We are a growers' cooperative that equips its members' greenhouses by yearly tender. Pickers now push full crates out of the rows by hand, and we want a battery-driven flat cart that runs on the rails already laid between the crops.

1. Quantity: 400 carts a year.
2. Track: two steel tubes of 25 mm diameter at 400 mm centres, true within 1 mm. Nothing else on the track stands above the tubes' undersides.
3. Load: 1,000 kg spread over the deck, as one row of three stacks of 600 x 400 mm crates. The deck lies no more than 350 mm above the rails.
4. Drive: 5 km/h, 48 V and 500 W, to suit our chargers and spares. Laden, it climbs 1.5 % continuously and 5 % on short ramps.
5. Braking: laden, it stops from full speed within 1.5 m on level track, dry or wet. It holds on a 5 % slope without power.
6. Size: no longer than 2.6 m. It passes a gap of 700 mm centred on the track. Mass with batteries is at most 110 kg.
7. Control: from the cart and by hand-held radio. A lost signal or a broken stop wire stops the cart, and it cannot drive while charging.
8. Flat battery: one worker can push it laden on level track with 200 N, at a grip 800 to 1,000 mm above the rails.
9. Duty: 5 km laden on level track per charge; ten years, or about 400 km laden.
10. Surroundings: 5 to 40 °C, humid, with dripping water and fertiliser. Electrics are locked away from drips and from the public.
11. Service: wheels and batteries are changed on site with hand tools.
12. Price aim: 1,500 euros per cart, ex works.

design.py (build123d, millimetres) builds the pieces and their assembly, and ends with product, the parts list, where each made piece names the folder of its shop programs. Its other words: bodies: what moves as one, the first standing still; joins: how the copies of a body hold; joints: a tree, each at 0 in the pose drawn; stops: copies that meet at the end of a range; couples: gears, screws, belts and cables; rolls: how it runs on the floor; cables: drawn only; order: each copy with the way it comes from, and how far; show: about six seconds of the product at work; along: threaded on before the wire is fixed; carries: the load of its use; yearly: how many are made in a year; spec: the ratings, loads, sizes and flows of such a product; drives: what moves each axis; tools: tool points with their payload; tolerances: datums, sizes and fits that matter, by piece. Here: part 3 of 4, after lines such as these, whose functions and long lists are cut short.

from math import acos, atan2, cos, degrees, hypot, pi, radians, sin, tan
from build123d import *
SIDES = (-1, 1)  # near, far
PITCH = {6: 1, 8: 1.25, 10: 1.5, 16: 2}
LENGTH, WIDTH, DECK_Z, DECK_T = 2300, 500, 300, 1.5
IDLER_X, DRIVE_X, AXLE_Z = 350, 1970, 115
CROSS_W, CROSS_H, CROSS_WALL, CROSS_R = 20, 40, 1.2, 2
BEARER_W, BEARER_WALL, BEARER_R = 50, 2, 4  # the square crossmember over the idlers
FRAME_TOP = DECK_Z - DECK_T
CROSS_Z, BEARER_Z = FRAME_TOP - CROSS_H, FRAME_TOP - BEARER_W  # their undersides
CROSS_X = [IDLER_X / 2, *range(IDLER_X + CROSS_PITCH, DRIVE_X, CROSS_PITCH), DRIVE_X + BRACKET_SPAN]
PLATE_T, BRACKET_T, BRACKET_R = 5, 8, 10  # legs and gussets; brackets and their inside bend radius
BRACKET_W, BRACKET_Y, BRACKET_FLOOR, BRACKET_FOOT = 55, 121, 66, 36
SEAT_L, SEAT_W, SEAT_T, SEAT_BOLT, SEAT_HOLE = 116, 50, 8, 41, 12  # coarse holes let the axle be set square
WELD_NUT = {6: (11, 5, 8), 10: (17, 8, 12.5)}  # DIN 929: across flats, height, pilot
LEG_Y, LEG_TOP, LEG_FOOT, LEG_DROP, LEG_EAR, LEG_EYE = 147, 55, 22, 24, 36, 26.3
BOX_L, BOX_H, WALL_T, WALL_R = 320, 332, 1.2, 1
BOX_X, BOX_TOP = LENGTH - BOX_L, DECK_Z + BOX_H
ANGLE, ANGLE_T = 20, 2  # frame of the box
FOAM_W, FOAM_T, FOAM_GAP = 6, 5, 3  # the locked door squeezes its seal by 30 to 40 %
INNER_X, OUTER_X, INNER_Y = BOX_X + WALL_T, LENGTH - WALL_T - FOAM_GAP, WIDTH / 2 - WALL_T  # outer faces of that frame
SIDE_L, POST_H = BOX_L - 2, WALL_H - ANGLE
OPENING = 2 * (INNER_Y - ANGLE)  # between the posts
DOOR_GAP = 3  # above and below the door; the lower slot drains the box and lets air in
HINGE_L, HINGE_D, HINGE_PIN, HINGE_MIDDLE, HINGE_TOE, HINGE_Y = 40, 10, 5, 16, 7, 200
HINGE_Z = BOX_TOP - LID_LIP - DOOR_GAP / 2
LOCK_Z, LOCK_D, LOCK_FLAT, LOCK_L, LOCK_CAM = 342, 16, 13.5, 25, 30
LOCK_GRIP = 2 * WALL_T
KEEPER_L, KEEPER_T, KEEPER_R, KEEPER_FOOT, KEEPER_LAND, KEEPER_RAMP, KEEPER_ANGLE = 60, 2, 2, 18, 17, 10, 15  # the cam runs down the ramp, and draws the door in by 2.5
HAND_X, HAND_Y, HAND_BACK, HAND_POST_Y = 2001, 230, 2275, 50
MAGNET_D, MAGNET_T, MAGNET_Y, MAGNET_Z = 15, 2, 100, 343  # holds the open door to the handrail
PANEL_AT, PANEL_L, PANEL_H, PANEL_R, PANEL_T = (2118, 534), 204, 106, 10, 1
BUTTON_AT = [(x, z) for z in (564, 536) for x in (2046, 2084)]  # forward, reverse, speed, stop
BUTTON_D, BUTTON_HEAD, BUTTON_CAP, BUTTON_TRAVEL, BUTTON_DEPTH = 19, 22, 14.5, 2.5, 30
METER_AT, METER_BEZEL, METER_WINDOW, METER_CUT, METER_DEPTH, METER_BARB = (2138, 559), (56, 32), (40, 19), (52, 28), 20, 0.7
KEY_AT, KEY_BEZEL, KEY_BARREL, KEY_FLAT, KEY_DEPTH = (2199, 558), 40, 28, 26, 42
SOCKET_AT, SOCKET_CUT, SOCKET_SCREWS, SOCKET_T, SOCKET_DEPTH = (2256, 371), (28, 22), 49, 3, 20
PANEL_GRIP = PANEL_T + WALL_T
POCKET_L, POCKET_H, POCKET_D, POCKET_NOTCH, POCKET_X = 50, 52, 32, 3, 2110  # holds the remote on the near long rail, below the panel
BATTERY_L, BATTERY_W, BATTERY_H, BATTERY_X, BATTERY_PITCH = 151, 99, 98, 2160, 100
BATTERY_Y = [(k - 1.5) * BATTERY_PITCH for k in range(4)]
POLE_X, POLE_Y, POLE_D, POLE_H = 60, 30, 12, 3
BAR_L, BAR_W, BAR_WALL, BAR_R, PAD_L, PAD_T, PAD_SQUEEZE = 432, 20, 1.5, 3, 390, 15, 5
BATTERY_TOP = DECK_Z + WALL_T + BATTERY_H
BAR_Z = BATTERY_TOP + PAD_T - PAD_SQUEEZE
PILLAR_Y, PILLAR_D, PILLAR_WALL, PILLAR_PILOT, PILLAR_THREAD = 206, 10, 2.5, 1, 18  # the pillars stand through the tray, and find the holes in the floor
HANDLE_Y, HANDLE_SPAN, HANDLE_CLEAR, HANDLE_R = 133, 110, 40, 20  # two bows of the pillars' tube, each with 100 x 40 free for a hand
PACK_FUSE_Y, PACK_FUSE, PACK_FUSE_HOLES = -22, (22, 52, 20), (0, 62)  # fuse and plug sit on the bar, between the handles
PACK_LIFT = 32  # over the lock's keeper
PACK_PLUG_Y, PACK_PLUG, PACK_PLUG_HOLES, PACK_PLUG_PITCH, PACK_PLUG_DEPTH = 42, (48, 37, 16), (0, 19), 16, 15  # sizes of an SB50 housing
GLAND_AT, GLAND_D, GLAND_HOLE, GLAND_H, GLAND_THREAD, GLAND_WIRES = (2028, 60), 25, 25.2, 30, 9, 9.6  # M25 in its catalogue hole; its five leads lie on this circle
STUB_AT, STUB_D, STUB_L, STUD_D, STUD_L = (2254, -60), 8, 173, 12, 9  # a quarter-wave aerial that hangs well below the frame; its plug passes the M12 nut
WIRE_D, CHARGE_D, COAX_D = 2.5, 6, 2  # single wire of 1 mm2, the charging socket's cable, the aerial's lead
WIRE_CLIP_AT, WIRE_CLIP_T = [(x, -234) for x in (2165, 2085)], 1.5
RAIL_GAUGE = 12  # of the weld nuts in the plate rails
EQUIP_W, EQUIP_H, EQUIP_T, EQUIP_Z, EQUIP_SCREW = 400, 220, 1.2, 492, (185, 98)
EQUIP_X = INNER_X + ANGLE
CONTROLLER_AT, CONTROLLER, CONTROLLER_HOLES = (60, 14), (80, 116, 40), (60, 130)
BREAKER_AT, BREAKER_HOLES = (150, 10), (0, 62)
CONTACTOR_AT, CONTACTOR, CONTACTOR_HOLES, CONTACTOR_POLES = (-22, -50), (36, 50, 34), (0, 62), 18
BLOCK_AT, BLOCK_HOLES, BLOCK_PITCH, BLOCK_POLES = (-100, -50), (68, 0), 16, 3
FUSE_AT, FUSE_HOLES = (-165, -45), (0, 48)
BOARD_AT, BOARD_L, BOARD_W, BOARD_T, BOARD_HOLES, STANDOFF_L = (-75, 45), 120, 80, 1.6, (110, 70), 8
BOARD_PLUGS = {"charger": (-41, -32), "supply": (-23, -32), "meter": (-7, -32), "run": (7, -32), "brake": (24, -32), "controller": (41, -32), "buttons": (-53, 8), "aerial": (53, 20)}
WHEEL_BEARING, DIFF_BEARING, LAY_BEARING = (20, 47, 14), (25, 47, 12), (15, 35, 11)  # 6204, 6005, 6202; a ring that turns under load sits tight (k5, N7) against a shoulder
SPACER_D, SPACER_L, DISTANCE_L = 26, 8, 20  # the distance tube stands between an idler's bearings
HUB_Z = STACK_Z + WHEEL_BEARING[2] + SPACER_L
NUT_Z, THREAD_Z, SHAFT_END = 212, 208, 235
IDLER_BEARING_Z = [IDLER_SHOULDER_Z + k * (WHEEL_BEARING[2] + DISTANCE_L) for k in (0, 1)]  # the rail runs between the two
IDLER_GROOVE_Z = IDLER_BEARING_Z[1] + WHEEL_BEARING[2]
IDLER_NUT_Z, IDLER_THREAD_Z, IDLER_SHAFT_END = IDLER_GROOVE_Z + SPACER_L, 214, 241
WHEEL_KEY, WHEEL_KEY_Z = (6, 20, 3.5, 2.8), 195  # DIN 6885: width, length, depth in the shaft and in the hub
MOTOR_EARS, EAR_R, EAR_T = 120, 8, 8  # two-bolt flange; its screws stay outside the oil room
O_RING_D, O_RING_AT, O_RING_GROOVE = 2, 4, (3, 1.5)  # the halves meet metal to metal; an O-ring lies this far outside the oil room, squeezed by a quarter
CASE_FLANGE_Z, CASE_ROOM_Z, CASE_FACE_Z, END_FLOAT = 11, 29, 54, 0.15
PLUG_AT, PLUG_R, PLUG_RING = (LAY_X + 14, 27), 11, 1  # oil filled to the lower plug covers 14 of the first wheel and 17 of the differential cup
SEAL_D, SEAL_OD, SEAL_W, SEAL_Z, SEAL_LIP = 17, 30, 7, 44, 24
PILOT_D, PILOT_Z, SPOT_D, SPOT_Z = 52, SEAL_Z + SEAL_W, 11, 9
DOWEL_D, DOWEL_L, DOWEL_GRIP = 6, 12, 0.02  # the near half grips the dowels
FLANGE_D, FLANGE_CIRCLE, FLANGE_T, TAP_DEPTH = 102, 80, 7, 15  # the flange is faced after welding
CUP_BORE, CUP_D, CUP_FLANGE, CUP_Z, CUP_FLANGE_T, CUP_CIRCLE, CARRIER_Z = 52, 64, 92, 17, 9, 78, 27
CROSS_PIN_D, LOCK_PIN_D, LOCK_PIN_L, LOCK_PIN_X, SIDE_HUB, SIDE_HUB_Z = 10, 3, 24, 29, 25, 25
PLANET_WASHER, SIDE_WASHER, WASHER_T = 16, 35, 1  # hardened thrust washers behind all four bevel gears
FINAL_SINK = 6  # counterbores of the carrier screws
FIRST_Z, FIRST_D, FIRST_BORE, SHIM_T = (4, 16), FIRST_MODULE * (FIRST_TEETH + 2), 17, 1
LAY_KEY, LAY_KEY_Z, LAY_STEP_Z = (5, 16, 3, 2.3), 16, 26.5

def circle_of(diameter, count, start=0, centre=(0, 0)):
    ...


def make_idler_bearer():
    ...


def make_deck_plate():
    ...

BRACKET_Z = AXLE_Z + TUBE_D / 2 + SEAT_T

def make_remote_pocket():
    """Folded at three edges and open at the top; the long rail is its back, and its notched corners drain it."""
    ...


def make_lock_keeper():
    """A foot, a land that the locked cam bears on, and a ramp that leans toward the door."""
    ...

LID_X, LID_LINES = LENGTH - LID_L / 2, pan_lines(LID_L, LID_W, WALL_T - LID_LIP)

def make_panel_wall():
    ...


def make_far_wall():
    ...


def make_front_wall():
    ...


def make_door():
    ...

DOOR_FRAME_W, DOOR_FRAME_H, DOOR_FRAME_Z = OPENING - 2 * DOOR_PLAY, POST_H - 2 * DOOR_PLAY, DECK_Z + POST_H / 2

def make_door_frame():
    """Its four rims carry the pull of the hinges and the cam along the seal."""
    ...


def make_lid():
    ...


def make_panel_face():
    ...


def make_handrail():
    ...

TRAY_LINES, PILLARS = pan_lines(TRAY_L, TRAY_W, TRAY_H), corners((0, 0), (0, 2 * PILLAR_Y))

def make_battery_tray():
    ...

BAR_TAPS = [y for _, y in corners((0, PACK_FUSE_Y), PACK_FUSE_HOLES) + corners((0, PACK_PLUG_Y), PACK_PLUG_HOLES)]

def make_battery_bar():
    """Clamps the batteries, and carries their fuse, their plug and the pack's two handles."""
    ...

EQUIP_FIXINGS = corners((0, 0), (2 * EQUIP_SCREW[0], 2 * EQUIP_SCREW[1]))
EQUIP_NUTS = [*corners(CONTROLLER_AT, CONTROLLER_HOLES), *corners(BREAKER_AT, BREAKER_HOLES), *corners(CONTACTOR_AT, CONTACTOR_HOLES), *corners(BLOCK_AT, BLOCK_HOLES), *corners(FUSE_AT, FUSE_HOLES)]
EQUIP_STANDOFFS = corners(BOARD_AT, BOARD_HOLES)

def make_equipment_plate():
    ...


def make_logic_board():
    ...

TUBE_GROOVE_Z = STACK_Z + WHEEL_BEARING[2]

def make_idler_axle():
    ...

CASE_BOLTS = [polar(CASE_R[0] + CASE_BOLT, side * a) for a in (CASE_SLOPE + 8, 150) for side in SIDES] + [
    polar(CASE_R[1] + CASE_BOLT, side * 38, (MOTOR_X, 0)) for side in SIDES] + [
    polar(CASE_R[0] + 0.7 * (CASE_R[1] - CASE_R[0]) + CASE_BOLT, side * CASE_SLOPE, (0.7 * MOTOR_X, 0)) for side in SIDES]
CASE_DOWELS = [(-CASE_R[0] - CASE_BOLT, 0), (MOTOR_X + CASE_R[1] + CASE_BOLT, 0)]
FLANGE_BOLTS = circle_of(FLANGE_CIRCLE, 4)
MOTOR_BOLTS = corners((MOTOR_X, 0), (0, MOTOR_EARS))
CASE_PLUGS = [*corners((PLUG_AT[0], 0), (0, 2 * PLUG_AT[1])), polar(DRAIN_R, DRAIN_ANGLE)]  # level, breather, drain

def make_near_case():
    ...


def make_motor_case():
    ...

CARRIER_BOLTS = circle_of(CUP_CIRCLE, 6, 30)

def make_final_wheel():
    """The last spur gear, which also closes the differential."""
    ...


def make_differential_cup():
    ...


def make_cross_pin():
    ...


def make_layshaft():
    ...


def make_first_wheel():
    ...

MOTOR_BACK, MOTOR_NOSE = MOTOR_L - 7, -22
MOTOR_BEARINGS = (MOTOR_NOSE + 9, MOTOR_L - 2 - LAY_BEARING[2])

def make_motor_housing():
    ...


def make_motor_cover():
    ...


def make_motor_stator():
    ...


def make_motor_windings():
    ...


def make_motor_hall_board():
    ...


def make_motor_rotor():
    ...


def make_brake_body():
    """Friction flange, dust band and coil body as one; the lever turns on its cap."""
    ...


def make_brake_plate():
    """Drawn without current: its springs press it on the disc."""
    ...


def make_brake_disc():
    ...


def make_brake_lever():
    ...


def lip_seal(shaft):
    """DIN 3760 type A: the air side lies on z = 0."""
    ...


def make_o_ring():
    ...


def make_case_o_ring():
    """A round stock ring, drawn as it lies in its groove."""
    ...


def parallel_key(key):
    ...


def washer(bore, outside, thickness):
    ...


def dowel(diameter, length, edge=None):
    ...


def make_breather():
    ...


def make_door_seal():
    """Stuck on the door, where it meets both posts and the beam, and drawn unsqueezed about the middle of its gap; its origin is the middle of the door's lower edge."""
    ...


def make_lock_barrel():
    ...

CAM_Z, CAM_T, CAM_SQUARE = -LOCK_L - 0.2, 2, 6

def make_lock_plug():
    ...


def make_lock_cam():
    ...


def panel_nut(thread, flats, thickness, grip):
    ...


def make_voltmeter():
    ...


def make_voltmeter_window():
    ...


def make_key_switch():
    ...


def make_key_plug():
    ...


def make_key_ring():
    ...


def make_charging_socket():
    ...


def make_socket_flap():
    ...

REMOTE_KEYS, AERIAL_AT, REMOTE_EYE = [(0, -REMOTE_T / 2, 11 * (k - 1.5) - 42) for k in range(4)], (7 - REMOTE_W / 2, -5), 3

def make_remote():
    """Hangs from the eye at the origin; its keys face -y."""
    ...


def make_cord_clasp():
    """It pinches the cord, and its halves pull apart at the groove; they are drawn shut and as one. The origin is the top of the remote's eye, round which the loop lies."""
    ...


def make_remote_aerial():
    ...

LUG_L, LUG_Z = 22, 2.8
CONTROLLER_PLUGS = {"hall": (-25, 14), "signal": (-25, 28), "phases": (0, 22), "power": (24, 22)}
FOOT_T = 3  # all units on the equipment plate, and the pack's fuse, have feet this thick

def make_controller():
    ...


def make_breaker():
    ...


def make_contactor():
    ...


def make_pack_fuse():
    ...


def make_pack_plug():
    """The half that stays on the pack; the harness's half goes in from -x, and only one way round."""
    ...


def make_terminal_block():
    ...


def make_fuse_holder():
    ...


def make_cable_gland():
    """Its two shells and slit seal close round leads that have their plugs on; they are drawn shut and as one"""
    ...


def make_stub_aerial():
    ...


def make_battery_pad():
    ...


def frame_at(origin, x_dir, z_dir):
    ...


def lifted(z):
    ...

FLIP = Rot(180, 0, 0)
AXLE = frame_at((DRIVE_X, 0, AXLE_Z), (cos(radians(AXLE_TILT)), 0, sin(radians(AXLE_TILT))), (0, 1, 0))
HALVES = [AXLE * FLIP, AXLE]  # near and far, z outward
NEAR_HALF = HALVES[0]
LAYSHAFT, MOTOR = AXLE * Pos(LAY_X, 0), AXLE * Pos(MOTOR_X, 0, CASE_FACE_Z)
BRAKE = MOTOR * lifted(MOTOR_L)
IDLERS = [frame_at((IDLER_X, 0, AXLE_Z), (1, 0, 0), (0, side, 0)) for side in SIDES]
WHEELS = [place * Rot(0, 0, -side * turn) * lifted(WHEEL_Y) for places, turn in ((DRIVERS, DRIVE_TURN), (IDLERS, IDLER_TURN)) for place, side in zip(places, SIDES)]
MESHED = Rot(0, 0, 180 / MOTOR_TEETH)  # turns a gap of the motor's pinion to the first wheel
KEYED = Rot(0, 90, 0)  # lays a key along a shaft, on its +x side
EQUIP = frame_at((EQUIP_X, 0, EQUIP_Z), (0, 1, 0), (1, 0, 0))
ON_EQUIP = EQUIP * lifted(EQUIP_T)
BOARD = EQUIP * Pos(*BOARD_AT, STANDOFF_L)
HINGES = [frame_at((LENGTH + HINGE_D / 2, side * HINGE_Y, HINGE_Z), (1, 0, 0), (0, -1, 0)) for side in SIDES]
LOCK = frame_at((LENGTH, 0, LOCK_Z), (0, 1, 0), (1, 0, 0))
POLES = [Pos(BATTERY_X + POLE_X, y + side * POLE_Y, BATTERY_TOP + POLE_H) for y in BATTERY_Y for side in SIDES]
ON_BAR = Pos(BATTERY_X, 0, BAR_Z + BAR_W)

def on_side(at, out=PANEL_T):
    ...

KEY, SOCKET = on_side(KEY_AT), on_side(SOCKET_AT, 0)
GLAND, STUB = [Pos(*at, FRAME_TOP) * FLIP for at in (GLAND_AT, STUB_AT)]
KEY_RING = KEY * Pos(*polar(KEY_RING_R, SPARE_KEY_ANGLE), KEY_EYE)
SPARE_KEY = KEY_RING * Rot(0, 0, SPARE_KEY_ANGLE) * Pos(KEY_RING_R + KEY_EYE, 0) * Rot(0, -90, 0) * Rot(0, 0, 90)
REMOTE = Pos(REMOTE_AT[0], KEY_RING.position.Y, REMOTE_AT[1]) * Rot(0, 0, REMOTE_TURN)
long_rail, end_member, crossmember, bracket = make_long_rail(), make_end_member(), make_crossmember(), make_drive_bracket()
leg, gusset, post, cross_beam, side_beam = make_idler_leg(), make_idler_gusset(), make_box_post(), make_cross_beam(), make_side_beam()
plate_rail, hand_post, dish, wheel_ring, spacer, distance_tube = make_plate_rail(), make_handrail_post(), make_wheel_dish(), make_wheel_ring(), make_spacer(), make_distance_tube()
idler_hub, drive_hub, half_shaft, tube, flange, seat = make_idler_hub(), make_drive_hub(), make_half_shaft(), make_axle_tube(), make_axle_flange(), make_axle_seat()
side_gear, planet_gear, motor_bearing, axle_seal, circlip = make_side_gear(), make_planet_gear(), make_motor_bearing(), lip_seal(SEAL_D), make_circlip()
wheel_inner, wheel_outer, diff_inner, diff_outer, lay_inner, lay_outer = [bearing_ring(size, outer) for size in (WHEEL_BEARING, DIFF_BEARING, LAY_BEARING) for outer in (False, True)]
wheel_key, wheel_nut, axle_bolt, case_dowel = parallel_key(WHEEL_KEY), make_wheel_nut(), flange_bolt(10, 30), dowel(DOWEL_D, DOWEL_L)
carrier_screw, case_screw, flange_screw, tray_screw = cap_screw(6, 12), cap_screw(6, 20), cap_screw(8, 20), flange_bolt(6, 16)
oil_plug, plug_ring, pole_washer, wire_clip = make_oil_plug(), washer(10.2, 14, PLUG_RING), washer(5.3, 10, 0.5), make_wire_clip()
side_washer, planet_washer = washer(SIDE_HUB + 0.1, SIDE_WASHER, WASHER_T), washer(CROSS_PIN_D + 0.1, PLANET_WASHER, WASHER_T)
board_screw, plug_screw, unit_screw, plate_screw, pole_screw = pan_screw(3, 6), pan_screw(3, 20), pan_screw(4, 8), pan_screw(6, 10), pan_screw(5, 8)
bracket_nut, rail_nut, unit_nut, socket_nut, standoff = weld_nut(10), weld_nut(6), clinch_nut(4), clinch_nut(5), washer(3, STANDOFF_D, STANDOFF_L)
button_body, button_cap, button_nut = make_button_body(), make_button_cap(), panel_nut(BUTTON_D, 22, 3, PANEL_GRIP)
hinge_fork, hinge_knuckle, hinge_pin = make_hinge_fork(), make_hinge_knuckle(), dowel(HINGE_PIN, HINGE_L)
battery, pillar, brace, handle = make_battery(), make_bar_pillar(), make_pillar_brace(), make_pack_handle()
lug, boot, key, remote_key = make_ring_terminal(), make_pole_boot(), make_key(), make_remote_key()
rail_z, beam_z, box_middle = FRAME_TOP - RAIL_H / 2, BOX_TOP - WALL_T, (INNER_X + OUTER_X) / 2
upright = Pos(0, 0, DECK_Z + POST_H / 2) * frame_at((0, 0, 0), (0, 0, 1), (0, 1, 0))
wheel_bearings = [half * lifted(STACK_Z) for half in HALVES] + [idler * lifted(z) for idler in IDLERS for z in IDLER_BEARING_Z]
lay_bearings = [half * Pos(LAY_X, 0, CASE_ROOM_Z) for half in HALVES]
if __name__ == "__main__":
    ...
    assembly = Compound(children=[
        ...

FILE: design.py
        *[Pos(x, 0, CROSS_Z + CROSS_H / 2) * Rot(0, 0, 90) * crossmember for x in CROSS_X],  # Crossmember
        Pos(IDLER_X, 0, BEARER_Z + BEARER_W / 2) * Rot(0, 0, 90) * make_idler_bearer(),  # Idler bearer-1
        lifted(FRAME_TOP) * make_deck_plate(),  # Deck plate-1
        frame_at((POCKET_X, -WIDTH / 2 - POCKET_D, rail_z), (1, 0, 0), (0, 1, 0)) * make_remote_pocket(),  # Remote pocket-1
        *[Pos(DRIVE_X, side * BRACKET_Y, BRACKET_Z) * bracket for side in SIDES],  # Drive bracket
        *[Pos(DRIVE_X + end * SEAT_BOLT, side * BRACKET_Y, BRACKET_Z + BRACKET_T) * bracket_nut for side in SIDES for end in SIDES],  # Bracket nut
        *[frame_at((IDLER_X, side * LEG_Y, AXLE_Z), (-side, 0, 0), (0, side, 0)) * leg for side in SIDES],  # Idler leg
        *[frame_at((IDLER_X + side * PLATE_T / 2, side * LEG_Y, BEARER_Z), (0, -side, 0), (-side, 0, 0)) * gusset for side in SIDES],  # Idler gusset
        *[Pos(x, y) * Rot(0, 0, turn) * upright * post for x, y, turn in ((INNER_X, -INNER_Y, 0), (INNER_X, INNER_Y, -90), (OUTER_X, -OPENING / 2, 180), (OUTER_X, OPENING / 2, 90))],  # Box post
        *[Pos(x, 0, beam_z) * Rot(0, 0, turn) * FLIP * cross_beam for x, turn in ((INNER_X, 90), (OUTER_X, -90))],  # Cross beam
        *[Pos(box_middle, side * INNER_Y, beam_z) * Rot(0, 0, 90 - 90 * side) * FLIP * side_beam for side in SIDES],  # Side beam
        *[frame_at((EQUIP_X, 0, EQUIP_Z + side * (EQUIP_SCREW[1] - RAIL_GAUGE)), (0, -side, 0), (-1, 0, 0)) * plate_rail for side in SIDES],  # Plate rail
        *[EQUIP * Pos(*at, -ANGLE_T) * FLIP * rail_nut for at in EQUIP_FIXINGS],  # Rail nut
        Pos(LENGTH + CAM_Z + KEEPER_T / 2, 0, DECK_Z) * make_lock_keeper(),  # Lock keeper-1
        Pos(BATTERY_X, 0, DECK_Z) * make_battery_tray(),  # Battery tray-1
        on_side((BOX_X, DECK_Z), -WALL_T) * make_panel_wall(),  # Panel wall-1
        frame_at((BOX_X + SIDE_L, INNER_Y, DECK_Z), (-1, 0, 0), (0, 1, 0)) * make_far_wall(),  # Far wall-1
        frame_at((INNER_X, INNER_Y, DECK_Z), (0, -1, 0), (-1, 0, 0)) * make_front_wall(),  # Front wall-1
        Pos(LID_X, 0, beam_z) * make_lid(),  # Lid-1
        Pos(HAND_X, 0, BOX_TOP) * make_handrail(),  # Handrail-1
        *[frame_at((HAND_BACK, side * HAND_POST_Y, BOX_TOP), (0, 0, 1), (0, 1, 0)) * hand_post for side in SIDES],  # Handrail post
        frame_at((LENGTH - WALL_T, -WIDTH / 2, DECK_Z + DOOR_GAP), (0, 1, 0), (1, 0, 0)) * make_door(),  # Door-1
        frame_at((LENGTH - WALL_T, 0, DOOR_FRAME_Z), (0, -1, 0), (-1, 0, 0)) * make_door_frame(),  # Door frame-1
        frame_at((OUTER_X + (FOAM_GAP - FOAM_T) / 2, 0, DECK_Z + DOOR_GAP), (0, 1, 0), (1, 0, 0)) * make_door_seal(),  # Door seal-1
        frame_at((LENGTH, MAGNET_Y, MAGNET_Z), (0, 1, 0), (1, 0, 0)) * dowel(MAGNET_D, MAGNET_T, 0.15),  # Door magnet-1
        *[place * hinge_fork for place in HINGES],  # Hinge fork
        *[place * hinge_knuckle for place in HINGES],  # Hinge knuckle
        *[place * lifted(-HINGE_L / 2) * hinge_pin for place in HINGES],  # Hinge pin
        LOCK * make_lock_barrel(),  # Lock barrel-1
        LOCK * make_lock_plug(),  # Lock plug-1
        LOCK * make_lock_cam(),  # Lock cam-1
        LOCK * lifted(CAM_Z - CAM_T) * FLIP * unit_screw,  # Cam screw-1
        LOCK * panel_nut(LOCK_D, 19, 2.5, LOCK_GRIP),  # Lock nut-1
        *[wheel * dish for wheel in WHEELS],  # Wheel dish
        *[wheel * FLIP * wheel_ring for wheel in WHEELS],  # Wheel ring
        *[half * drive_hub for half in HALVES],  # Drive hub
        *[idler * idler_hub for idler in IDLERS],  # Idler hub
        IDLERS[1] * make_idler_axle(),  # Idler axle-1
        *[place * wheel_inner for place in wheel_bearings],  # Wheel bearing inner
        *[place * wheel_outer for place in wheel_bearings],  # Wheel bearing outer
        *[half * lifted(TUBE_GROOVE_Z) * circlip for half in HALVES],  # Circlip
        *[idler * lifted(IDLER_GROOVE_Z) * circlip for idler in IDLERS],  # Circlip
        *[half * lifted(HUB_Z - SPACER_L) * spacer for half in HALVES],  # Spacer
        *[idler * lifted(IDLER_GROOVE_Z) * spacer for idler in IDLERS],  # Spacer
        *[idler * lifted(IDLER_BEARING_Z[1] - DISTANCE_L) * distance_tube for idler in IDLERS],  # Distance tube
        *[place * lifted(z) * wheel_nut for places, z in ((HALVES, NUT_Z), (IDLERS, IDLER_NUT_Z)) for place in places],  # Wheel nut
        *[half * Pos(WHEEL_BEARING[0] / 2 - WHEEL_KEY[2], 0, WHEEL_KEY_Z) * KEYED * wheel_key for half in HALVES],  # Wheel key
        *[half * half_shaft for half in HALVES],  # Half shaft
        *[half * tube for half in HALVES],  # Axle tube
        *[half * lifted(CASE_FACE_Z) * flange for half in HALVES],  # Axle flange
        *[half * Pos(*at, CASE_FACE_Z + FLANGE_T) * flange_screw for half in HALVES for at in FLANGE_BOLTS],  # Flange screw
        *[Pos(DRIVE_X, side * BRACKET_Y, BRACKET_Z - SEAT_T) * seat for side in SIDES],  # Axle seat
        *[Pos(DRIVE_X + end * SEAT_BOLT, side * BRACKET_Y, BRACKET_Z - SEAT_T) * FLIP * axle_bolt for side in SIDES for end in SIDES],  # Axle bolt
        NEAR_HALF * make_near_case(),  # Near case-1
        AXLE * make_motor_case(),  # Motor case-1
        NEAR_HALF * lifted(O_RING_GROOVE[1] / 2) * make_case_o_ring(),  # Case O-ring-1
        *[AXLE * Pos(*at, -DOWEL_L / 2) * case_dowel for at in CASE_DOWELS],  # Case dowel
        *[NEAR_HALF * Pos(*at, SPOT_Z) * case_screw for at in CASE_BOLTS],  # Case screw

        *[NEAR_HALF * Pos(*at, CASE_FACE_Z) * plug_ring for at in CASE_PLUGS],  # Plug ring
        *[NEAR_HALF * Pos(*at, CASE_FACE_Z + PLUG_RING) * oil_plug for at in CASE_PLUGS[::2]],  # Oil plug
        NEAR_HALF * Pos(*CASE_PLUGS[1], CASE_FACE_Z + PLUG_RING) * make_breather(),  # Breather-1
        *[half * lifted(SEAL_Z + SEAL_W) * FLIP * axle_seal for half in HALVES],  # Axle seal
        *[half * lifted(CASE_ROOM_Z) * diff_inner for half in HALVES],  # Differential bearing inner
        *[half * lifted(CASE_ROOM_Z) * diff_outer for half in HALVES],  # Differential bearing outer
        NEAR_HALF * make_final_wheel(),  # Final wheel-1
        AXLE * make_differential_cup(),  # Differential cup-1
        *[NEAR_HALF * Pos(*at, CARRIER_Z - FINAL_SINK) * carrier_screw for at in CARRIER_BOLTS],  # Carrier screw
        AXLE * Rot(0, 90, 0) * make_cross_pin(),  # Cross pin-1
        AXLE * Pos(LOCK_PIN_X, 0, -CUP_Z) * dowel(LOCK_PIN_D, LOCK_PIN_L),  # Lock pin-1
        *[half * side_gear for half in HALVES],  # Side gear
        *[AXLE * Rot(0, 90 * side, 0) * planet_gear for side in SIDES],  # Planet gear
        *[half * lifted(CUP_Z - WASHER_T) * side_washer for half in HALVES],  # Side washer
        *[AXLE * Rot(0, 90 * side, 0) * lifted(CUP_BORE / 2 - WASHER_T) * planet_washer for side in SIDES],  # Planet washer
        LAYSHAFT * make_layshaft(),  # Layshaft-1
        LAYSHAFT * make_first_wheel(),  # First wheel-1
        LAYSHAFT * Pos(FIRST_BORE / 2 - LAY_KEY[2], 0, LAY_KEY_Z) * KEYED * parallel_key(LAY_KEY),  # Layshaft key-1
        LAYSHAFT * lifted(CASE_ROOM_Z - SHIM_T) * washer(15.06, 21, SHIM_T),  # Layshaft shim-1
        *[place * lay_inner for place in lay_bearings],  # Layshaft bearing inner
        *[place * lay_outer for place in lay_bearings],  # Layshaft bearing outer
        MOTOR * make_motor_housing(),  # Motor housing-1
        MOTOR * make_motor_cover(),  # Motor cover-1
        MOTOR * make_motor_stator(),  # Motor stator-1
        MOTOR * make_motor_windings(),  # Motor windings-1
        MOTOR * make_motor_hall_board(),  # Motor Hall board-1
        MOTOR * MESHED * make_motor_rotor(),  # Motor rotor-1
        *[MOTOR * lifted(z) * motor_bearing for z in MOTOR_BEARINGS],  # Motor bearing
        MOTOR * lifted(MOTOR_NOSE + SEAL_W) * FLIP * lip_seal(14.6),  # Motor seal-1
        MOTOR * lifted(-8) * make_o_ring(),  # Motor O-ring-1
        BRAKE * make_brake_body(),  # Brake body-1
        BRAKE * make_brake_plate(),  # Brake plate-1
        BRAKE * MESHED * make_brake_disc(),  # Brake disc-1
        BRAKE * make_brake_lever(),  # Brake lever-1
        *[AXLE * Pos(*at, CASE_FACE_Z + EAR_T) * case_screw for at in MOTOR_BOLTS],  # Motor screw
        on_side(PANEL_AT, 0) * make_panel_face(),  # Panel face-1
        *[on_side(at) * button_body for at in BUTTON_AT],  # Button body
        *[on_side(at) * button_cap for at in BUTTON_AT],  # Button cap
        *[on_side(at) * button_nut for at in BUTTON_AT],  # Button nut
        on_side(METER_AT) * make_voltmeter(),  # Voltmeter-1
        on_side(METER_AT) * make_voltmeter_window(),  # Voltmeter window-1
        KEY * make_key_switch(),  # Key switch-1
        KEY * panel_nut(KEY_BARREL, 32, 4, PANEL_GRIP),  # Key switch nut-1
        KEY * make_key_plug(),  # Key plug-1
        KEY * key,  # Key-1
        SPARE_KEY * key,  # Spare key-1
        KEY_RING * make_key_ring(),  # Key ring-1
        REMOTE * make_remote(),  # Remote-1
        *[REMOTE * Pos(*at) * remote_key for at in REMOTE_KEYS],  # Remote key
        REMOTE * Pos(*AERIAL_AT) * make_remote_aerial(),  # Remote aerial-1
        REMOTE * lifted(REMOTE_EYE) * make_cord_clasp(),  # Cord clasp-1
        SOCKET * make_charging_socket(),  # Charging socket-1
        SOCKET * make_socket_flap(),  # Socket flap-1
        *[SOCKET * Pos(side * SOCKET_SCREWS / 2, 0, -WALL_T) * FLIP * socket_nut for side in SIDES],  # Socket nut
        *[SOCKET * Pos(side * SOCKET_SCREWS / 2, 0, SOCKET_T) * pole_screw for side in SIDES],  # Socket screw
        EQUIP * make_equipment_plate(),  # Equipment plate-1
        *[ON_EQUIP * Pos(*at) * plate_screw for at in EQUIP_FIXINGS],  # Plate screw
        *[EQUIP * Pos(*at) * FLIP * unit_nut for at in EQUIP_NUTS],  # Unit nut
        *[ON_EQUIP * Pos(*at, FOOT_T) * unit_screw for at in EQUIP_NUTS],  # Unit screw
        *[EQUIP * Pos(*at) * standoff for at in EQUIP_STANDOFFS],  # Standoff
        BOARD * make_logic_board(),  # Logic board-1
        *[EQUIP * Pos(*at, STANDOFF_L + BOARD_T) * board_screw for at in EQUIP_STANDOFFS],  # Board screw
        ON_EQUIP * Pos(*CONTROLLER_AT) * make_controller(),  # Controller-1
        ON_EQUIP * Pos(*BREAKER_AT) * make_breaker(),  # Breaker-1
        ON_EQUIP * Pos(*CONTACTOR_AT) * make_contactor(),  # Contactor-1
        ON_EQUIP * Pos(*BLOCK_AT) * make_terminal_block(),  # Terminal block-1
        ON_EQUIP * Pos(*FUSE_AT) * make_fuse_holder(),  # Fuse holder-1
        GLAND * make_cable_gland(),  # Cable gland-1
        GLAND * panel_nut(GLAND_D, 32, 6, DECK_T),  # Gland nut-1
        STUB * make_stub_aerial(),  # Stub aerial-1
        STUB * panel_nut(STUD_D, 16, 4, DECK_T),  # Aerial nut-1
        *[Pos(*at, DECK_Z) * wire_clip for at in WIRE_CLIP_AT],  # Wire clip
        *[Pos(BATTERY_X, y, DECK_Z + WALL_T) * battery for y in BATTERY_Y],  # Battery
        *[pole * lug for pole in POLES],  # Ring terminal
        *[pole * lifted(1) * pole_washer for pole in POLES],  # Pole washer
        *[pole * lifted(1.5) * pole_screw for pole in POLES],  # Pole screw
        *[pole * boot for pole in POLES],  # Pole boot
        Pos(BATTERY_X, 0, BATTERY_TOP - PAD_SQUEEZE) * Rot(0, 0, 90) * make_battery_pad(),  # Battery pad-1
        Pos(BATTERY_X, 0, BAR_Z + BAR_W / 2) * Rot(0, 0, 90) * make_battery_bar(),  # Battery bar-1
        *[Pos(BATTERY_X, side * HANDLE_Y, BAR_Z + BAR_WALL) * handle for side in SIDES],  # Pack handle
        *[frame_at((BATTERY_X, y, DECK_Z - PILLAR_PILOT), (0, 0, 1), (0, 1, 0)) * pillar for _, y in PILLARS],  # Bar pillar
        *[frame_at((BATTERY_X, side * (PILLAR_Y + PILLAR_D / 2), DECK_Z + WALL_T), (-side, 0, 0), (0, side, 0)) * brace for side in SIDES],  # Pillar brace
        *[ON_BAR * Pos(*at) * carrier_screw for at in PILLARS],  # Bar screw
        *[Pos(BATTERY_X, y, FRAME_TOP) * FLIP * tray_screw for _, y in PILLARS],  # Tray screw
        ON_BAR * Pos(0, PACK_FUSE_Y) * make_pack_fuse(),  # Pack fuse-1
        *[ON_BAR * Pos(0, y, FOOT_T) * board_screw for y in BAR_TAPS[:2]],  # Fuse screw
        ON_BAR * Pos(0, PACK_PLUG_Y) * make_pack_plug(),  # Pack plug-1
        *[ON_BAR * Pos(0, y, PACK_PLUG[2]) * plug_screw for y in BAR_TAPS[2:]],  # Plug screw
    ])


# ================================================================ the product
BLUE, RED = "#14318f paint", "#e2261a paint"


def copies(name, *numbers):
    return [f"{name}-{n}" for n in numbers or (1,)]


def every(name, count):
    return copies(name, *range(1, count + 1))


def made(name, material, finish, **more):
    return {name: {"folder": name.lower().replace(" ", "_"), "material": material, "finish": finish, **more}}


def bought(name, what, finish=None, material=None, grams=None, **more):
    return {name: {"bought": what, **{k: v for k, v in (("finish", finish), ("material", material), ("grams", grams)) if v}, **more}}


def thread(diameter, pitch, z0, z1, at=(0, 0), male=False):
    return {"male": male, "d": diameter, "pitch": pitch, "from": [*at, z0], "to": [*at, z1]}


def point(place, x=0, y=0, z=0):
    return [round(v, 2) for v in (place * Pos(x, y, z)).position]


def way(place, x=0, y=0, z=1):
    return [round(v, 4) for v in (place * Pos(x, y, z)).position - place.position]


def put(names, come=None, travel=60):
    return {"put": [names] if isinstance(names, str) else names, **({"from": list(come), "travel": travel} if come else {})}


def through_door(names, lift):
    return {"put": names, "path": [[0, 0, lift], [BOX_L, 0, 0]]}


def joined(kind, name, *others):
    return [[name, other, kind] for other in others]


def hinge(name, on, moves, at, axis, **more):
    return {"name": name, "type": "hinge", "on": on, "moves": moves, "at": list(at), "axis": list(axis), **more}


def pressed(button):
    return [{"move": {button: depth}, "seconds": 0.15} for depth in (BUTTON_TRAVEL, 0)]


def lead(diameter, colour, *points):
    """A cable on the frame; a point may be paired with the direction in which the cable passes it."""
    return {"d": diameter, "finish": f"{colour} plastic", "through": [["frame", *map(list, p)] if len(p) == 2 else ["frame", list(p)] for p in points]}


def on_plate(at, across=0, up=0, out=0):
    return point(ON_EQUIP, at[0] + across, at[1] + up, out)


def bearing(name, k):
    return [f"{name} bearing inner-{k}", f"{name} bearing outer-{k}"]


STEEL, FRAME_STEEL = "mild steel S235", "structural steel S355"
MOTOR_UNIT = "brushless DC motor 48 V 500 W 3000 rpm, Hall sensors, thermistor, pinion shaft, two-bolt flange, with spring-applied brake 4 N m 48 V 20 W and switched release lever"
BEVEL_SET = "forged differential bevel gear, module 2.5, "
BUTTON_UNIT, HINGE_UNIT = "panel push button 19 mm, momentary, raised, 5 A", "weld-on hinge 10 x 40, drop section, three knuckles, drive-in pin"
GLAND_UNIT, STUB_UNIT = "split cable gland M25 x 1.5, slit five-hole seal for plugged leads of 3.5 to 5 mm, nylon, IP66", "screw-mount flexible aerial 433 MHz, 173 long, stud M12 x 1, with its lead and SMA plug"
SOCKET_UNIT, POLE_UNIT = "battery charging socket, 3 pins, 60 V DC 10 A, two-screw flange, with flap and lead", "pan head screw M5 x 8 with captive spring washer, DIN 6900"
LOCK_UNIT, KEY_UNIT = "cam lock 16 x 25, cam 30, keyed alike", "key switch 28 mm, 2 positions, 60 V 5 A, 2 keys"
METER_UNIT, REMOTE_UNIT = "LED panel voltmeter DC 8 to 100 V, snap-in 52 x 28", "radio remote 433 MHz, 4 keys, with its own 9 V cell"
PAINTED = ["Deck plate", "Remote pocket", "Box post", "Cross beam", "Side beam", "Plate rail",
           "Lock keeper", "Battery tray", "Bar pillar", "Pillar brace", "Panel wall", "Far wall", "Front wall", "Lid", "Door", "Door frame", "Battery bar", "Pack handle"]
PIECES = [
    *[made(name, STEEL, BLUE) for name in PAINTED],
    *[made(name, "galvanised steel DX51D", "zinc steel") for name in ("Handrail", "Handrail post", "Equipment plate")],
    *[made(name, FRAME_STEEL, BLUE) for name in ("Long rail", "End member", "Crossmember", "Idler bearer", "Idler leg", "Idler gusset")],
    made("Drive bracket", f"{FRAME_STEEL}MC", BLUE),  # a grade for cold bending
    made("Wheel dish", FRAME_STEEL, RED), made("Wheel ring", FRAME_STEEL, RED), made("Drive hub", STEEL, RED), made("Idler hub", STEEL, RED),
    *[made(name, STEEL, "black paint") for name in ("Axle tube", "Axle flange", "Axle seat")],
    *[made(name, "case-hardening steel 16MnCr5", "steel") for name in ("Final wheel", "First wheel", "Layshaft", "Cross pin")],
    *[made(name, "aluminium A356", "cast aluminium") for name in ("Near case", "Motor case")],
    made("Idler axle", FRAME_STEEL, "black paint"), made("Half shaft", "alloy steel 42CrMo4", "blackened steel"), made("Differential cup", "steel C45", "steel"),
    *[made(name, "free-cutting steel 11SMnPb30", "zinc steel") for name in ("Spacer", "Distance tube")],
    made("Panel face", "aluminium 5052-H32", "#e6e3dc paint"), made("Logic board", "FR4", "green"),
    *[bought(f"{name} bearing {race}", f"BEARING {size}") for name, size in (("Wheel", 6204), ("Differential", 6005), ("Layshaft", 6202)) for race in ("inner", "outer")],  # the wheel bearings are sealed (2RS) and greased for life
    *[bought(name, what) for name, what in (
        ("Flange screw", "ISO4762 M8x20"), ("Case screw", "ISO4762 M6x20"), ("Carrier screw", "ISO4762 M6x12"),
        ("Motor screw", "ISO4762 M6x20"), ("Bar screw", "ISO4762 M6x12"), ("Plate screw", "ISO7045 M6x10"), ("Fuse screw", "ISO7045 M3x6"), ("Plug screw", "ISO7045 M3x20"), ("Socket screw", "ISO7045 M5x8"),
        ("Unit screw", "ISO7045 M4x8"), ("Cam screw", "ISO7045 M4x8"), ("Board screw", "ISO7045 M3x6"), ("Case dowel", "ISO2338 6x12"), ("Lock pin", "ISO2338 3x24"), ("Unit nut", "CLINCH M4"),
        ("Socket nut", "CLINCH M5"), ("Standoff", "STANDOFF M3x8"), ("Motor O-ring", "ORING 46x2"), ("Door magnet", "MAGNET 15x2"))],
    *[bought(name, f"weld nut DIN929 M{size}", BLUE, STEEL, grams, threads=[thread(size, PITCH[size], -1, WELD_NUT[size][1])]) for name, size, grams in (("Rail nut", 6, 3), ("Bracket nut", 10, 11))],
    bought("Axle bolt", "hex flange bolt M10 x 30, class 8.8, zinc plated, DIN 6921", "zinc steel", "steel, class 8.8", 33, threads=[thread(10, 1.5, -3, -30, male=True)]),
    bought("Tray screw", "hex flange bolt M6 x 16, class 8.8, zinc plated, DIN 6921", "zinc steel", "steel, class 8.8", 7, threads=[thread(6, 1, -1, -16, male=True)]),
    bought("Pole screw", POLE_UNIT, "zinc steel", "steel, class 4.8", 2.6, threads=[thread(5, 0.8, 0, -8, male=True)]), bought("Pole washer", POLE_UNIT, "zinc steel", "spring steel", 0.2),
    bought("Wheel nut", "flange lock nut M16 with nylon insert, class 8, zinc plated, DIN 6926", "zinc steel", "steel, class 8", 52, threads=[thread(16, 2, 0, 15)]),
    bought("Circlip", "bore circlip DIN 472 47 x 1.75, groove 49.5 x 1.85", "blackened spring steel", "spring steel", 6.5, flexible=True),
    bought("Wheel key", "parallel key DIN6885 A 6 x 6 x 20, steel C45", "bright steel", "steel C45", 5.3),
    bought("Layshaft key", "parallel key DIN6885 A 5 x 5 x 16, steel C45", "bright steel", "steel C45", 2.9),
    bought("Layshaft shim", "shim ring 15 x 21 x 1, steel, DIN 988", "steel", "steel strip, cold rolled", 1.3),
    bought("Side washer", "thrust washer 25 x 35 x 1, hardened steel", "steel", "hardened steel", 3.7), bought("Planet washer", "thrust washer 10 x 16 x 1, hardened steel", "steel", "hardened steel", 1),
    bought("Axle seal", "rotary shaft seal 17 x 30 x 7, type A, nbr", "black rubber", "rubber", 7.4),
    bought("Case O-ring", "O-ring 200 x 2, NBR 70", "black rubber", "rubber NBR", 2.5),
    bought("Plug ring", "flat sealing ring DIN 7603 10 x 14 x 1, copper, for M10", "copper", "copper, annealed", 0.64),
    bought("Oil plug", "screw plug DIN908 M10x1, steel, hexagon socket 5", "zinc steel", STEEL, 7.3, threads=[thread(10, 1, 0, -8, male=True)]),
    bought("Breather", "gearbox breather plug M10x1", "brass", "brass", 18, threads=[thread(10, 1, 0, -8, male=True)]),
    bought("Side gear", BEVEL_SET + "16 teeth, splined, case-hardened", "steel", "hardened steel", 66),
    bought("Planet gear", BEVEL_SET + "10 teeth, bore 10, case-hardened", "steel", "hardened steel", 21),
    bought("Motor housing", MOTOR_UNIT, "black paint", "aluminium", 450),
    *[bought(f"Motor {name}", MOTOR_UNIT, finish, material, grams) for name, finish, material, grams in (
        ("cover", "black paint", "aluminium", 150), ("stator", "steel", "laminated silicon steel", 1150), ("windings", "copper", "copper", 560), ("Hall board", "green", "glass-epoxy board", 10),
        ("rotor", "steel", "hardened steel with neodymium magnets", 890), ("bearing", "steel", "bearing steel", 45), ("seal", "black rubber", "rubber", 7))],
    *[bought(f"Brake {name}", MOTOR_UNIT, finish, material, grams) for name, finish, material, grams in (
        ("body", "zinc steel", "steel with a copper coil", 740), ("plate", "steel", "steel", 185), ("disc", "steel", "steel hub with friction linings", 80), ("lever", "zinc steel", "steel", 35))],
    bought("Hinge fork", HINGE_UNIT, BLUE, STEEL, 13.5), bought("Hinge knuckle", HINGE_UNIT, BLUE, STEEL, 8.7), bought("Hinge pin", HINGE_UNIT, "zinc steel", STEEL, 6),
    bought("Lock barrel", LOCK_UNIT, "chrome", "zinc die-cast", 16.6, threads=[thread(LOCK_D, 1, 0, -LOCK_L, male=True)]),
    bought("Lock plug", LOCK_UNIT, "chrome", "zinc die-cast", 14, threads=[thread(4, 0.7, CAM_Z - CAM_T + 0.1, CAM_Z - CAM_T + 9.1)]), bought("Lock cam", LOCK_UNIT, "zinc steel", STEEL, 10),
    bought("Lock nut", LOCK_UNIT, "zinc steel", "zinc steel", 2.2, threads=[thread(LOCK_D, 1, -LOCK_GRIP, -LOCK_GRIP - 2.5)]),
    bought("Button body", BUTTON_UNIT, "stainless steel", "stainless steel 304", 21.6, threads=[thread(BUTTON_D, 1, 0, -16, male=True)]),
    bought("Button cap", BUTTON_UNIT, "stainless steel", "stainless steel 304", 3.6),
    bought("Button nut", BUTTON_UNIT, "nickel", "nickel brass", 4.2, threads=[thread(BUTTON_D, 1, -PANEL_GRIP, -PANEL_GRIP - 3)]),
    bought("Voltmeter", METER_UNIT, "black plastic", "ABS", 22), bought("Voltmeter window", METER_UNIT, "#4b3d45 plastic", "acrylic", 1),
    bought("Key switch", KEY_UNIT, "black plastic", "pa6", 45, threads=[thread(KEY_BARREL, 1.5, 0, -18, male=True)]),
    bought("Key switch nut", KEY_UNIT, "black plastic", "pa6", 2, threads=[thread(KEY_BARREL, 1.5, -PANEL_GRIP, -PANEL_GRIP - 4)]),
    bought("Key plug", KEY_UNIT, "#55585c paint", "zinc alloy", 30), bought("Key", KEY_UNIT, "black plastic", "brass with a plastic head", 6),
    bought("Spare key", "spare key with a plastic head", "black plastic", "brass with a plastic head", 6), bought("Key ring", "split ring 18 mm", "nickel", "spring steel", 0.5),
    bought("Remote", REMOTE_UNIT, "#efeadb plastic", "ABS", 115, threads=[thread(5, 0.8, 0, -7, AERIAL_AT)]), bought("Remote key", REMOTE_UNIT, "#77736c plastic", "ABS", 0.4),
    bought("Remote aerial", REMOTE_UNIT, "chrome", "brass", 4, threads=[thread(5, 0.8, 0, -6, male=True)]),
    bought("Cord clasp", "pull-apart lanyard clasp for 3 mm cord, with its loop of 1 mm string", "white plastic", "pa6", 0.4),
    bought("Charging socket", SOCKET_UNIT, "black plastic", "pa6", 16), bought("Socket flap", SOCKET_UNIT, "black plastic", "pa6", 2.5),
    bought("Controller", "brushless motor controller 48 V 500 W, 30 A limit, 42 V cut-off, motor temperature input, reverse and electric brake", "aluminium", "aluminium", 420),
    bought("Breaker", "surface-mount DC circuit breaker 30 A, 72 V", "black plastic", "PBT-GF30 V0", 95),
    bought("Contactor", "DC contactor, normally open, 50 A 72 V, coil 48 V 5 W", "black plastic", "PBT-GF30 V0", 170),
    bought("Pack fuse", "covered bolt-down fuse holder with a fuse 40 A, 58 V DC", "black plastic", "PA6-GF30 V0", 40),
    bought("Pack plug", "keyed two-pole battery connector 50 A, finger-proof, SB50 size", "#8d9094 plastic", "PC V0", 40),
    bought("Terminal block", "barrier terminal block, 3 poles, 45 A, 600 V", "#d9b520 plastic", "PC V0", 55),
    bought("Fuse holder", "blade fuse holder with a fuse 5 A, 80 V DC", "black plastic", "pa6", 20),
    bought("Cable gland", GLAND_UNIT, "black plastic", "pa6", 19.3, threads=[thread(GLAND_D, 1.5, 0, -GLAND_THREAD, male=True)]),
    bought("Gland nut", GLAND_UNIT, "black plastic", "pa6", 2.8, threads=[thread(GLAND_D, 1.5, -DECK_T, -DECK_T - 6)]),
    bought("Stub aerial", STUB_UNIT, "black plastic", "brass in a plastic sheath", 32, threads=[thread(STUD_D, 1, 0, -STUD_L, male=True)]),
    bought("Aerial nut", STUB_UNIT, "nickel", "nickel brass", 3.2, threads=[thread(STUD_D, 1, -DECK_T, -DECK_T - 4)]),
    bought("Battery pad", "self-adhesive EPDM foam strip 20 x 15, cut to length", "black foam", "foam", 15),
    bought("Door seal", "self-adhesive EPDM foam strip 6 x 5, cut to length", "black foam", "foam", 5),
    bought("Pole boot", "insulating boot for a battery post of 12, rubber", "black rubber", "rubber EPDM", 2.4),
    bought("Wire clip", "self-adhesive cable clip 20 x 16, nylon", "white nylon", "pa6", 0.7),
    bought("Battery", "sealed lead-acid battery 12 V 12 Ah, 151 x 99 x 98", "#2f3438 plastic", "ABS", 3700,
           threads=[thread(5, 0.8, BATTERY_H + POLE_H, BATTERY_H + POLE_H - 9, (POLE_X, side * POLE_Y)) for side in SIDES]),
    bought("Ring terminal", "crimp ring terminal M5, yellow, 4-6 mm2", "yellow plastic", "copper, tinned", 1.6),
]

RAILS, CROSSES, POSTS = every("Long rail", 2), ["Idler bearer-1", *every("Crossmember", len(CROSS_X))], every("Box post", 4)
MOTOR_FIXED = [*(f"Motor {name}-1" for name in ("housing", "cover", "stator", "windings", "Hall board", "seal")), *every("Motor bearing", 2), "Brake body-1", "Brake plate-1"]
REMOTE_PARTS = ["Remote-1", "Remote aerial-1", *every("Remote key", 4)]
HANDS = {1: "near", 2: "far"}
BUTTONS = {1: "forward button", 2: "reverse button", 3: "speed button", 4: "stop button"}
OUT = {1: (0, -1, 0), 2: (0, 1, 0)}  # outward on each side
IN = {1: OUT[2], 2: OUT[1]}
ABOVE, BELOW, BEHIND, AHEAD = (0, 0, 1), (0, 0, -1), (1, 0, 0), (-1, 0, 0)
ACROSS, TO_MOTOR, DOOR_AXIS = (0, 1, 0), way(AXLE, 1, 0, 0), [LENGTH + HINGE_D / 2, 0, HINGE_Z]


def dishes(wheel):
    return [f"Wheel dish-{wheel}", f"Wheel ring-{wheel}"]


def welded_wheel(wheel, hub, k):
    dish, ring_ = dishes(wheel)
    return [put(hub), put(dish, OUT[k]), put(ring_, IN[k])]


# Seams are MIG welds: all round on the tubes, the idler axle and the wheels, stitched under the deck and inside the box and its door. Weld nuts are projection welded.
# The bead in the root of a wheel's groove is 9 wide, is dressed hollow to a radius of 6, and stays 2 under the rail's crown.
# Before painting, the box's seams and the feet of its walls are closed with polyurethane sealant
# The handrail's zinc is ground off at its seams and touched up after welding. Cut edges are deburred before painting
# Carrier, case, flange, motor, cam, plate, tray and bar screws and the axle bolts go in with medium threadlocker
# The four wheel nuts are tightened to 80 N m.
JOINS = [
    *[j for member in every("End member", 2) + CROSSES for j in joined("weld", member, *RAILS)],
    *joined("weld", "Deck plate-1", *RAILS, *every("End member", 2), *CROSSES),
    *[[piece, "Deck plate-1", "weld"] for piece in (*POSTS, "Lock keeper-1")],
    *joined("weld", "Remote pocket-1", RAILS[0]),
    *[j for k in HANDS for j in (
        *joined("weld", f"Drive bracket-{k}", *CROSSES[-2:], *copies("Bracket nut", 2 * k - 1, 2 * k)),
        *joined("weld", f"Idler leg-{k}", CROSSES[0], f"Idler gusset-{k}", "Idler axle-1"), *joined("weld", f"Idler gusset-{k}", CROSSES[0]),
        *joined("weld", f"Cross beam-{k}", *POSTS[2 * k - 2:2 * k], *every("Side beam", 2), "Lid-1"), *joined("weld", f"Plate rail-{k}", *POSTS[:2], *copies("Rail nut", k, k + 2)),
        *joined("weld", f"Handrail post-{k}", "Lid-1", "Handrail-1"), *joined("weld", f"Hinge fork-{k}", "Lid-1"), *joined("weld", f"Hinge knuckle-{k}", "Door-1"),
        *joined("press", f"Hinge pin-{k}", f"Hinge fork-{k}"),
        *joined("weld", ("Panel wall-1", "Far wall-1")[k - 1], POSTS[k - 1], POSTS[k + 1], f"Side beam-{k}", "Deck plate-1"),
        *[j for n, hub in ((k, "Drive hub"), (k + 2, "Idler hub")) for j in joined("weld", f"Wheel dish-{n}", f"{hub}-{k}", f"Wheel ring-{n}")],
        *joined("weld", f"Axle tube-{k}", f"Axle flange-{k}", f"Axle seat-{k}"),
        *joined("press", f"Half shaft-{k}", f"Wheel bearing inner-{k}"), *joined("press", f"Idler hub-{k}", *copies("Wheel bearing outer", 2 * k + 1, 2 * k + 2)),
        *joined("press", ("Near case-1", "Motor case-1")[k - 1], f"Axle seal-{k}"), *joined("press", "Near case-1", f"Case dowel-{k}"),
        *joined("press", ("Final wheel-1", "Differential cup-1")[k - 1], f"Differential bearing inner-{k}"), *joined("press", "Layshaft-1", f"Layshaft bearing inner-{k}"))],
    *joined("weld", "Front wall-1", *POSTS[:2], "Cross beam-1", "Deck plate-1"), *joined("weld", "Handrail-1", "Lid-1"),
    *joined("press", "Equipment plate-1", *every("Unit nut", len(EQUIP_NUTS)), *every("Standoff", 4)), *joined("press", "Panel wall-1", *every("Socket nut", 2)),
    *joined("glue", "Panel face-1", "Panel wall-1"), *joined("glue", "Battery pad-1", "Battery bar-1"), *joined("snap", "Voltmeter-1", "Panel wall-1"),
    *joined("glue", "Deck plate-1", *every("Wire clip", 2)), *joined("glue", "Door magnet-1", "Door-1"),
    *joined("weld", "Door-1", "Door frame-1"), *joined("glue", "Door seal-1", "Door-1"), *joined("weld", "Battery bar-1", *every("Pack handle", 2)), *joined("weld", "Battery tray-1", *every("Bar pillar", 2)),
    *[j for k in (1, 2) for j in joined("weld", f"Pillar brace-{k}", f"Bar pillar-{k}", "Battery tray-1")],
    *[[f"Pole boot-{k + 1}", f"Battery-{k // 2 + 1}", "press"] for k in range(len(POLES))],
    *joined("linked", "Key ring-1", "Key-1", "Spare key-1"), *joined("linked", "Cord clasp-1", "Remote-1"),
]

ORDER = [
    # Frame, welded in a jig, which also centres the idler axle
    put(RAILS[0]), put(every("End member", 2) + CROSSES, ABOVE, 80), put(RAILS[1], OUT[2]),
    *[{"group": f"{hand} bracket", "steps": [put(f"Drive bracket-{k}"), put(copies("Bracket nut", 2 * k - 1, 2 * k), ABOVE)]} for k, hand in HANDS.items()],
    put([f"@{hand} bracket" for hand in HANDS.values()], BELOW), put(every("Idler leg", 2), BELOW), put(every("Idler gusset", 2), BEHIND),
    put("Idler axle-1", OUT[1], 2 * IDLER_SHAFT_END), put("Deck plate-1", ABOVE), put("Remote pocket-1", OUT[1]),
    # Box and handrail; keeper and hinges are set with a gauge of the door. Then the body is painted, with the handrail masked
    put(["Lock keeper-1", *POSTS], ABOVE),
    *[{"group": f"plate rail {k}", "steps": [put(f"Plate rail-{k}"), put(copies("Rail nut", k, k + 2), AHEAD)]} for k in (1, 2)],
    put(["@plate rail 1", "@plate rail 2"], BEHIND), put(every("Cross beam", 2), ABOVE), put(every("Side beam", 2), ABOVE),
    put("Front wall-1", ABOVE, BOX_H + 20), {"group": "panel wall", "steps": [put("Panel wall-1"), put(every("Socket nut", 2), IN[1])]}, put("@panel wall", OUT[1]), put("Far wall-1", OUT[2]),
    put("Lid-1", ABOVE), put(every("Handrail post", 2), ABOVE), put("Handrail-1", ABOVE), put(every("Hinge fork", 2), BEHIND),
    # Differential axle, built on the bench; tubes and wheels are painted after welding, before their bearings go in
    {"group": "differential", "steps": [
        put("Differential cup-1"), put("Side washer-2", OUT[1]), put("Side gear-2", OUT[1]), put(every("Planet washer", 2), OUT[1]), put(every("Planet gear", 2), OUT[1]),
        put("Cross pin-1", TO_MOTOR, 80), put("Lock pin-1", OUT[1]), put("Side gear-1", OUT[1]), put("Side washer-1", OUT[1]),
        put("Final wheel-1", OUT[1]), put(every("Carrier screw", 6), OUT[1]), *[put(bearing("Differential", k), OUT[k]) for k in HANDS]]},
    {"group": "layshaft", "steps": [put("Layshaft-1"), put("Layshaft key-1", TO_MOTOR), put("First wheel-1", OUT[2]), put("Layshaft shim-1", OUT[2]), *[put(bearing("Layshaft", k), OUT[k]) for k in HANDS]]},
    {"group": "gears", "steps": [put("@differential"), put("@layshaft", TO_MOTOR)]},
    {"group": "motor", "steps": [put([*MOTOR_FIXED, "Motor rotor-1", "Brake disc-1", "Brake lever-1"]), put("Motor O-ring-1", IN[2], 70)]},
    *[{"group": f"{hand} tube", "steps": [put(f"Axle tube-{k}"), put(f"Axle flange-{k}", IN[k]), put(f"Axle seat-{k}", ABOVE)]} for k, hand in HANDS.items()],
    *[{"group": f"{hand} shaft", "steps": [put(f"Half shaft-{k}"), put(bearing("Wheel", k), OUT[k], 90)]} for k, hand in HANDS.items()],
    {"group": "drive axle", "steps": [
        put("Near case-1"), put(every("Case dowel", 2), IN[1]), put("@gears", IN[1], 90), put("Case O-ring-1", IN[1], 90), put("Motor case-1", OUT[2], 90),
        put(every("Case screw", 8), OUT[1]), put(every("Plug ring", 3), OUT[1]), put([*every("Oil plug", 2), "Breather-1"], OUT[1]),
        *[step for k, hand in HANDS.items() for step in (
            put(f"Axle seal-{k}", OUT[k]), put(f"@{hand} tube", OUT[k]), *[{"put": [f"Flange screw-{4 * k - 3 + n}"], "path": [way(HALVES[k - 1], z=22), way(HALVES[k - 1], at[0] / 4, at[1] / 4, 0), way(HALVES[k - 1], z=120)]} for n, at in enumerate(FLANGE_BOLTS)],
            put(f"@{hand} shaft", OUT[k], 180), put(f"Circlip-{k}", OUT[k], 80),
            put(f"Spacer-{k}", OUT[k], 80), put(f"Wheel key-{k}", TO_MOTOR, 20))]]},
    # Axles, motor and wheels, with the body upside down; upright again, the case is filled with gear oil SAE 80W to its level plug
    put("@drive axle", BELOW, 150), put(every("Axle bolt", 4), BELOW), put("@motor", OUT[2], 260), put(every("Motor screw", 2), OUT[2]),
    {"put": ["Cable gland-1"], "path": [[0, 0, -52], [170, 0, 0], [0, 0, -260]]}, put("Stub aerial-1", BELOW), through_door(["Gland nut-1", "Aerial nut-1"], 30),
    *[step for k, hand in HANDS.items() for step in (
        {"group": f"{hand} drive wheel", "steps": welded_wheel(k, f"Drive hub-{k}", k)}, put(f"@{hand} drive wheel", OUT[k], 90),
        {"group": f"{hand} idler wheel", "steps": [*welded_wheel(k + 2, f"Idler hub-{k}", k), put(bearing("Wheel", 2 * k + 1), OUT[k], 70), put(f"Distance tube-{k}", OUT[k]),
                                                   put(bearing("Wheel", 2 * k + 2), OUT[k]), put(f"Circlip-{k + 2}", OUT[k])]},
        put(f"@{hand} idler wheel", OUT[k], 100), put(f"Spacer-{k + 2}", OUT[k]),
        put(copies("Wheel nut", k, k + 2), OUT[k]))],
    # Controls and electrics
    put("Panel face-1", OUT[1]),
    *[step for k in BUTTONS for step in (put([f"Button body-{k}", f"Button cap-{k}"], OUT[1]), put(f"Button nut-{k}", IN[1], 45))],
    put(["Voltmeter-1", "Voltmeter window-1"], OUT[1]), put(["Key switch-1", "Key plug-1", "Key-1"], OUT[1]), put("Key switch nut-1", IN[1]),
    put(["Charging socket-1", "Socket flap-1"], OUT[1]), put(every("Socket screw", 2), OUT[1]),
    {"put": every("Wire clip", 2), "path": [[0, 0, 30], [0, 60, 0], [BOX_L, 0, 0]]},
    {"group": "electrics", "steps": [
        put("Equipment plate-1"), put(every("Unit nut", len(EQUIP_NUTS)) + every("Standoff", 4), AHEAD),
        put(["Logic board-1", "Controller-1", "Breaker-1", "Contactor-1", "Terminal block-1", "Fuse holder-1"], BEHIND), put(every("Unit screw", len(EQUIP_NUTS)) + every("Board screw", 4), BEHIND)]},
    put("@electrics", BEHIND, 320), put(every("Plate screw", 4), BEHIND),
    # The battery pack is wired on the bench, lifted in by its two handles, screwed from below and plugged in
    {"group": "battery clamp", "steps": [
        put("Battery bar-1"), put(every("Pack handle", 2), ABOVE), put("Battery pad-1", BELOW), put(["Pack fuse-1", "Pack plug-1"], ABOVE), put(every("Fuse screw", 2) + every("Plug screw", 2), ABOVE)]},
    {"group": "battery pack", "steps": [
        put("Battery tray-1"), put(every("Bar pillar", 2), ABOVE), put(every("Pillar brace", 2), ABOVE), put(every("Battery", 4), ABOVE, 120), put("@battery clamp", ABOVE), put(every("Bar screw", 2), ABOVE),
        put(every("Ring terminal", 8), ABOVE), *[put([f"Pole screw-{k}", f"Pole washer-{k}"], ABOVE) for k in range(1, 9)], put(every("Pole boot", 8), ABOVE)]},
    through_door(["@battery pack"], PACK_LIFT), put(every("Tray screw", 2), BELOW),

    # Door, keys and remote
    {"group": "door", "steps": [put("Door-1"), put("Door frame-1", AHEAD), put(every("Hinge knuckle", 2), BEHIND), put("Door seal-1", AHEAD), put("Door magnet-1", BEHIND),
                                put(["Lock barrel-1", "Lock plug-1"], BEHIND), put("Lock nut-1", AHEAD), put("Lock cam-1", AHEAD), put("Cam screw-1", AHEAD)]},
    {**put("@door", BEHIND), "turn": {"at": DOOR_AXIS, "axis": list(OUT[1]), "angle": 90}}, *[put(f"Hinge pin-{k}", OUT[k], 80) for k in HANDS],
    put("Spare key-1", OUT[1]), {"put": ["Key ring-1"], "in_place": "threaded"}, put(REMOTE_PARTS, OUT[1]), {"put": ["Cord clasp-1"], "in_place": "tied"},
]


def lug_end(k):
    return point(POLES[k], LUG_L - 6, 0, LUG_Z)


def pack_plug(end, side):
    """The pack's leads end at the rear of the plug, and the harness's in its mouth; plus is on the far side."""
    return point(ON_BAR, end * (PACK_PLUG[0] / 2 - PACK_PLUG_DEPTH), PACK_PLUG_Y + side * PACK_PLUG_PITCH / 2, PACK_PLUG[2] / 2)


def fuse_lead(k):
    (x, y, low), high = lug_end(k), BAR_Z + BAR_W + PACK_FUSE[2] / 2
    return lead(5, "red", ((x, y, low), BEHIND), ((x + 8, y, low), BEHIND), ((x + 26, y + PACK_FUSE_Y / 2, (low + high) / 2), (0, PACK_FUSE_Y, high - low)),
                *[((along, y + PACK_FUSE_Y, high), AHEAD) for along in (x + 8, BATTERY_X + PACK_FUSE[0] / 2 - 4)])


def socket_of(name, across=0, out=0):
    x, z = CONTROLLER_PLUGS[name]
    return on_plate(CONTROLLER_AT, x + across, -CONTROLLER[1] / 2, z + out)


def contactor_pole(side):
    return on_plate(CONTACTOR_AT, side * CONTACTOR_POLES / 2, 0, CONTACTOR[2] - 4)


def coil_tag(side):
    return on_plate(CONTACTOR_AT, side * CONTACTOR_POLES / 2, CONTACTOR[1] / 2 + 6, CONTACTOR[2] - 10)


def block_pole(k, side):
    """Poles from the near side: fused plus, minus, plus. Each has a lower and an upper screw."""
    return on_plate(BLOCK_AT, (k - 1) * BLOCK_PITCH, side * 11, 13)


def block_screw(k, side):
    """A second, thin wire under the same screw."""
    return on_plate(BLOCK_AT, (k - 1) * BLOCK_PITCH, side * 7, 14)


def through_clips(diameter, side):
    y, z = WIRE_CLIP_AT[0][1] + side * (CHARGE_D + COAX_D - diameter + 0.2) / 2, DECK_Z + WIRE_CLIP_T + diameter / 2 + 0.1
    return [((x + end * 8, y, z), AHEAD) for x, _ in WIRE_CLIP_AT for end in (1, -1)]


def board_plug(name, across=0, up=0):
    x, y = BOARD_PLUGS[name]
    return point(BOARD, x + across, y + up, BOARD_T + 1)


def through_gland(k):
    x, y = circle_of(GLAND_WIRES, 5, 0, GLAND_AT)[k]
    return [((round(x, 2), round(y, 2), z), BELOW) for z in (DECK_Z + 12, FRAME_TOP - GLAND_H - 3)]
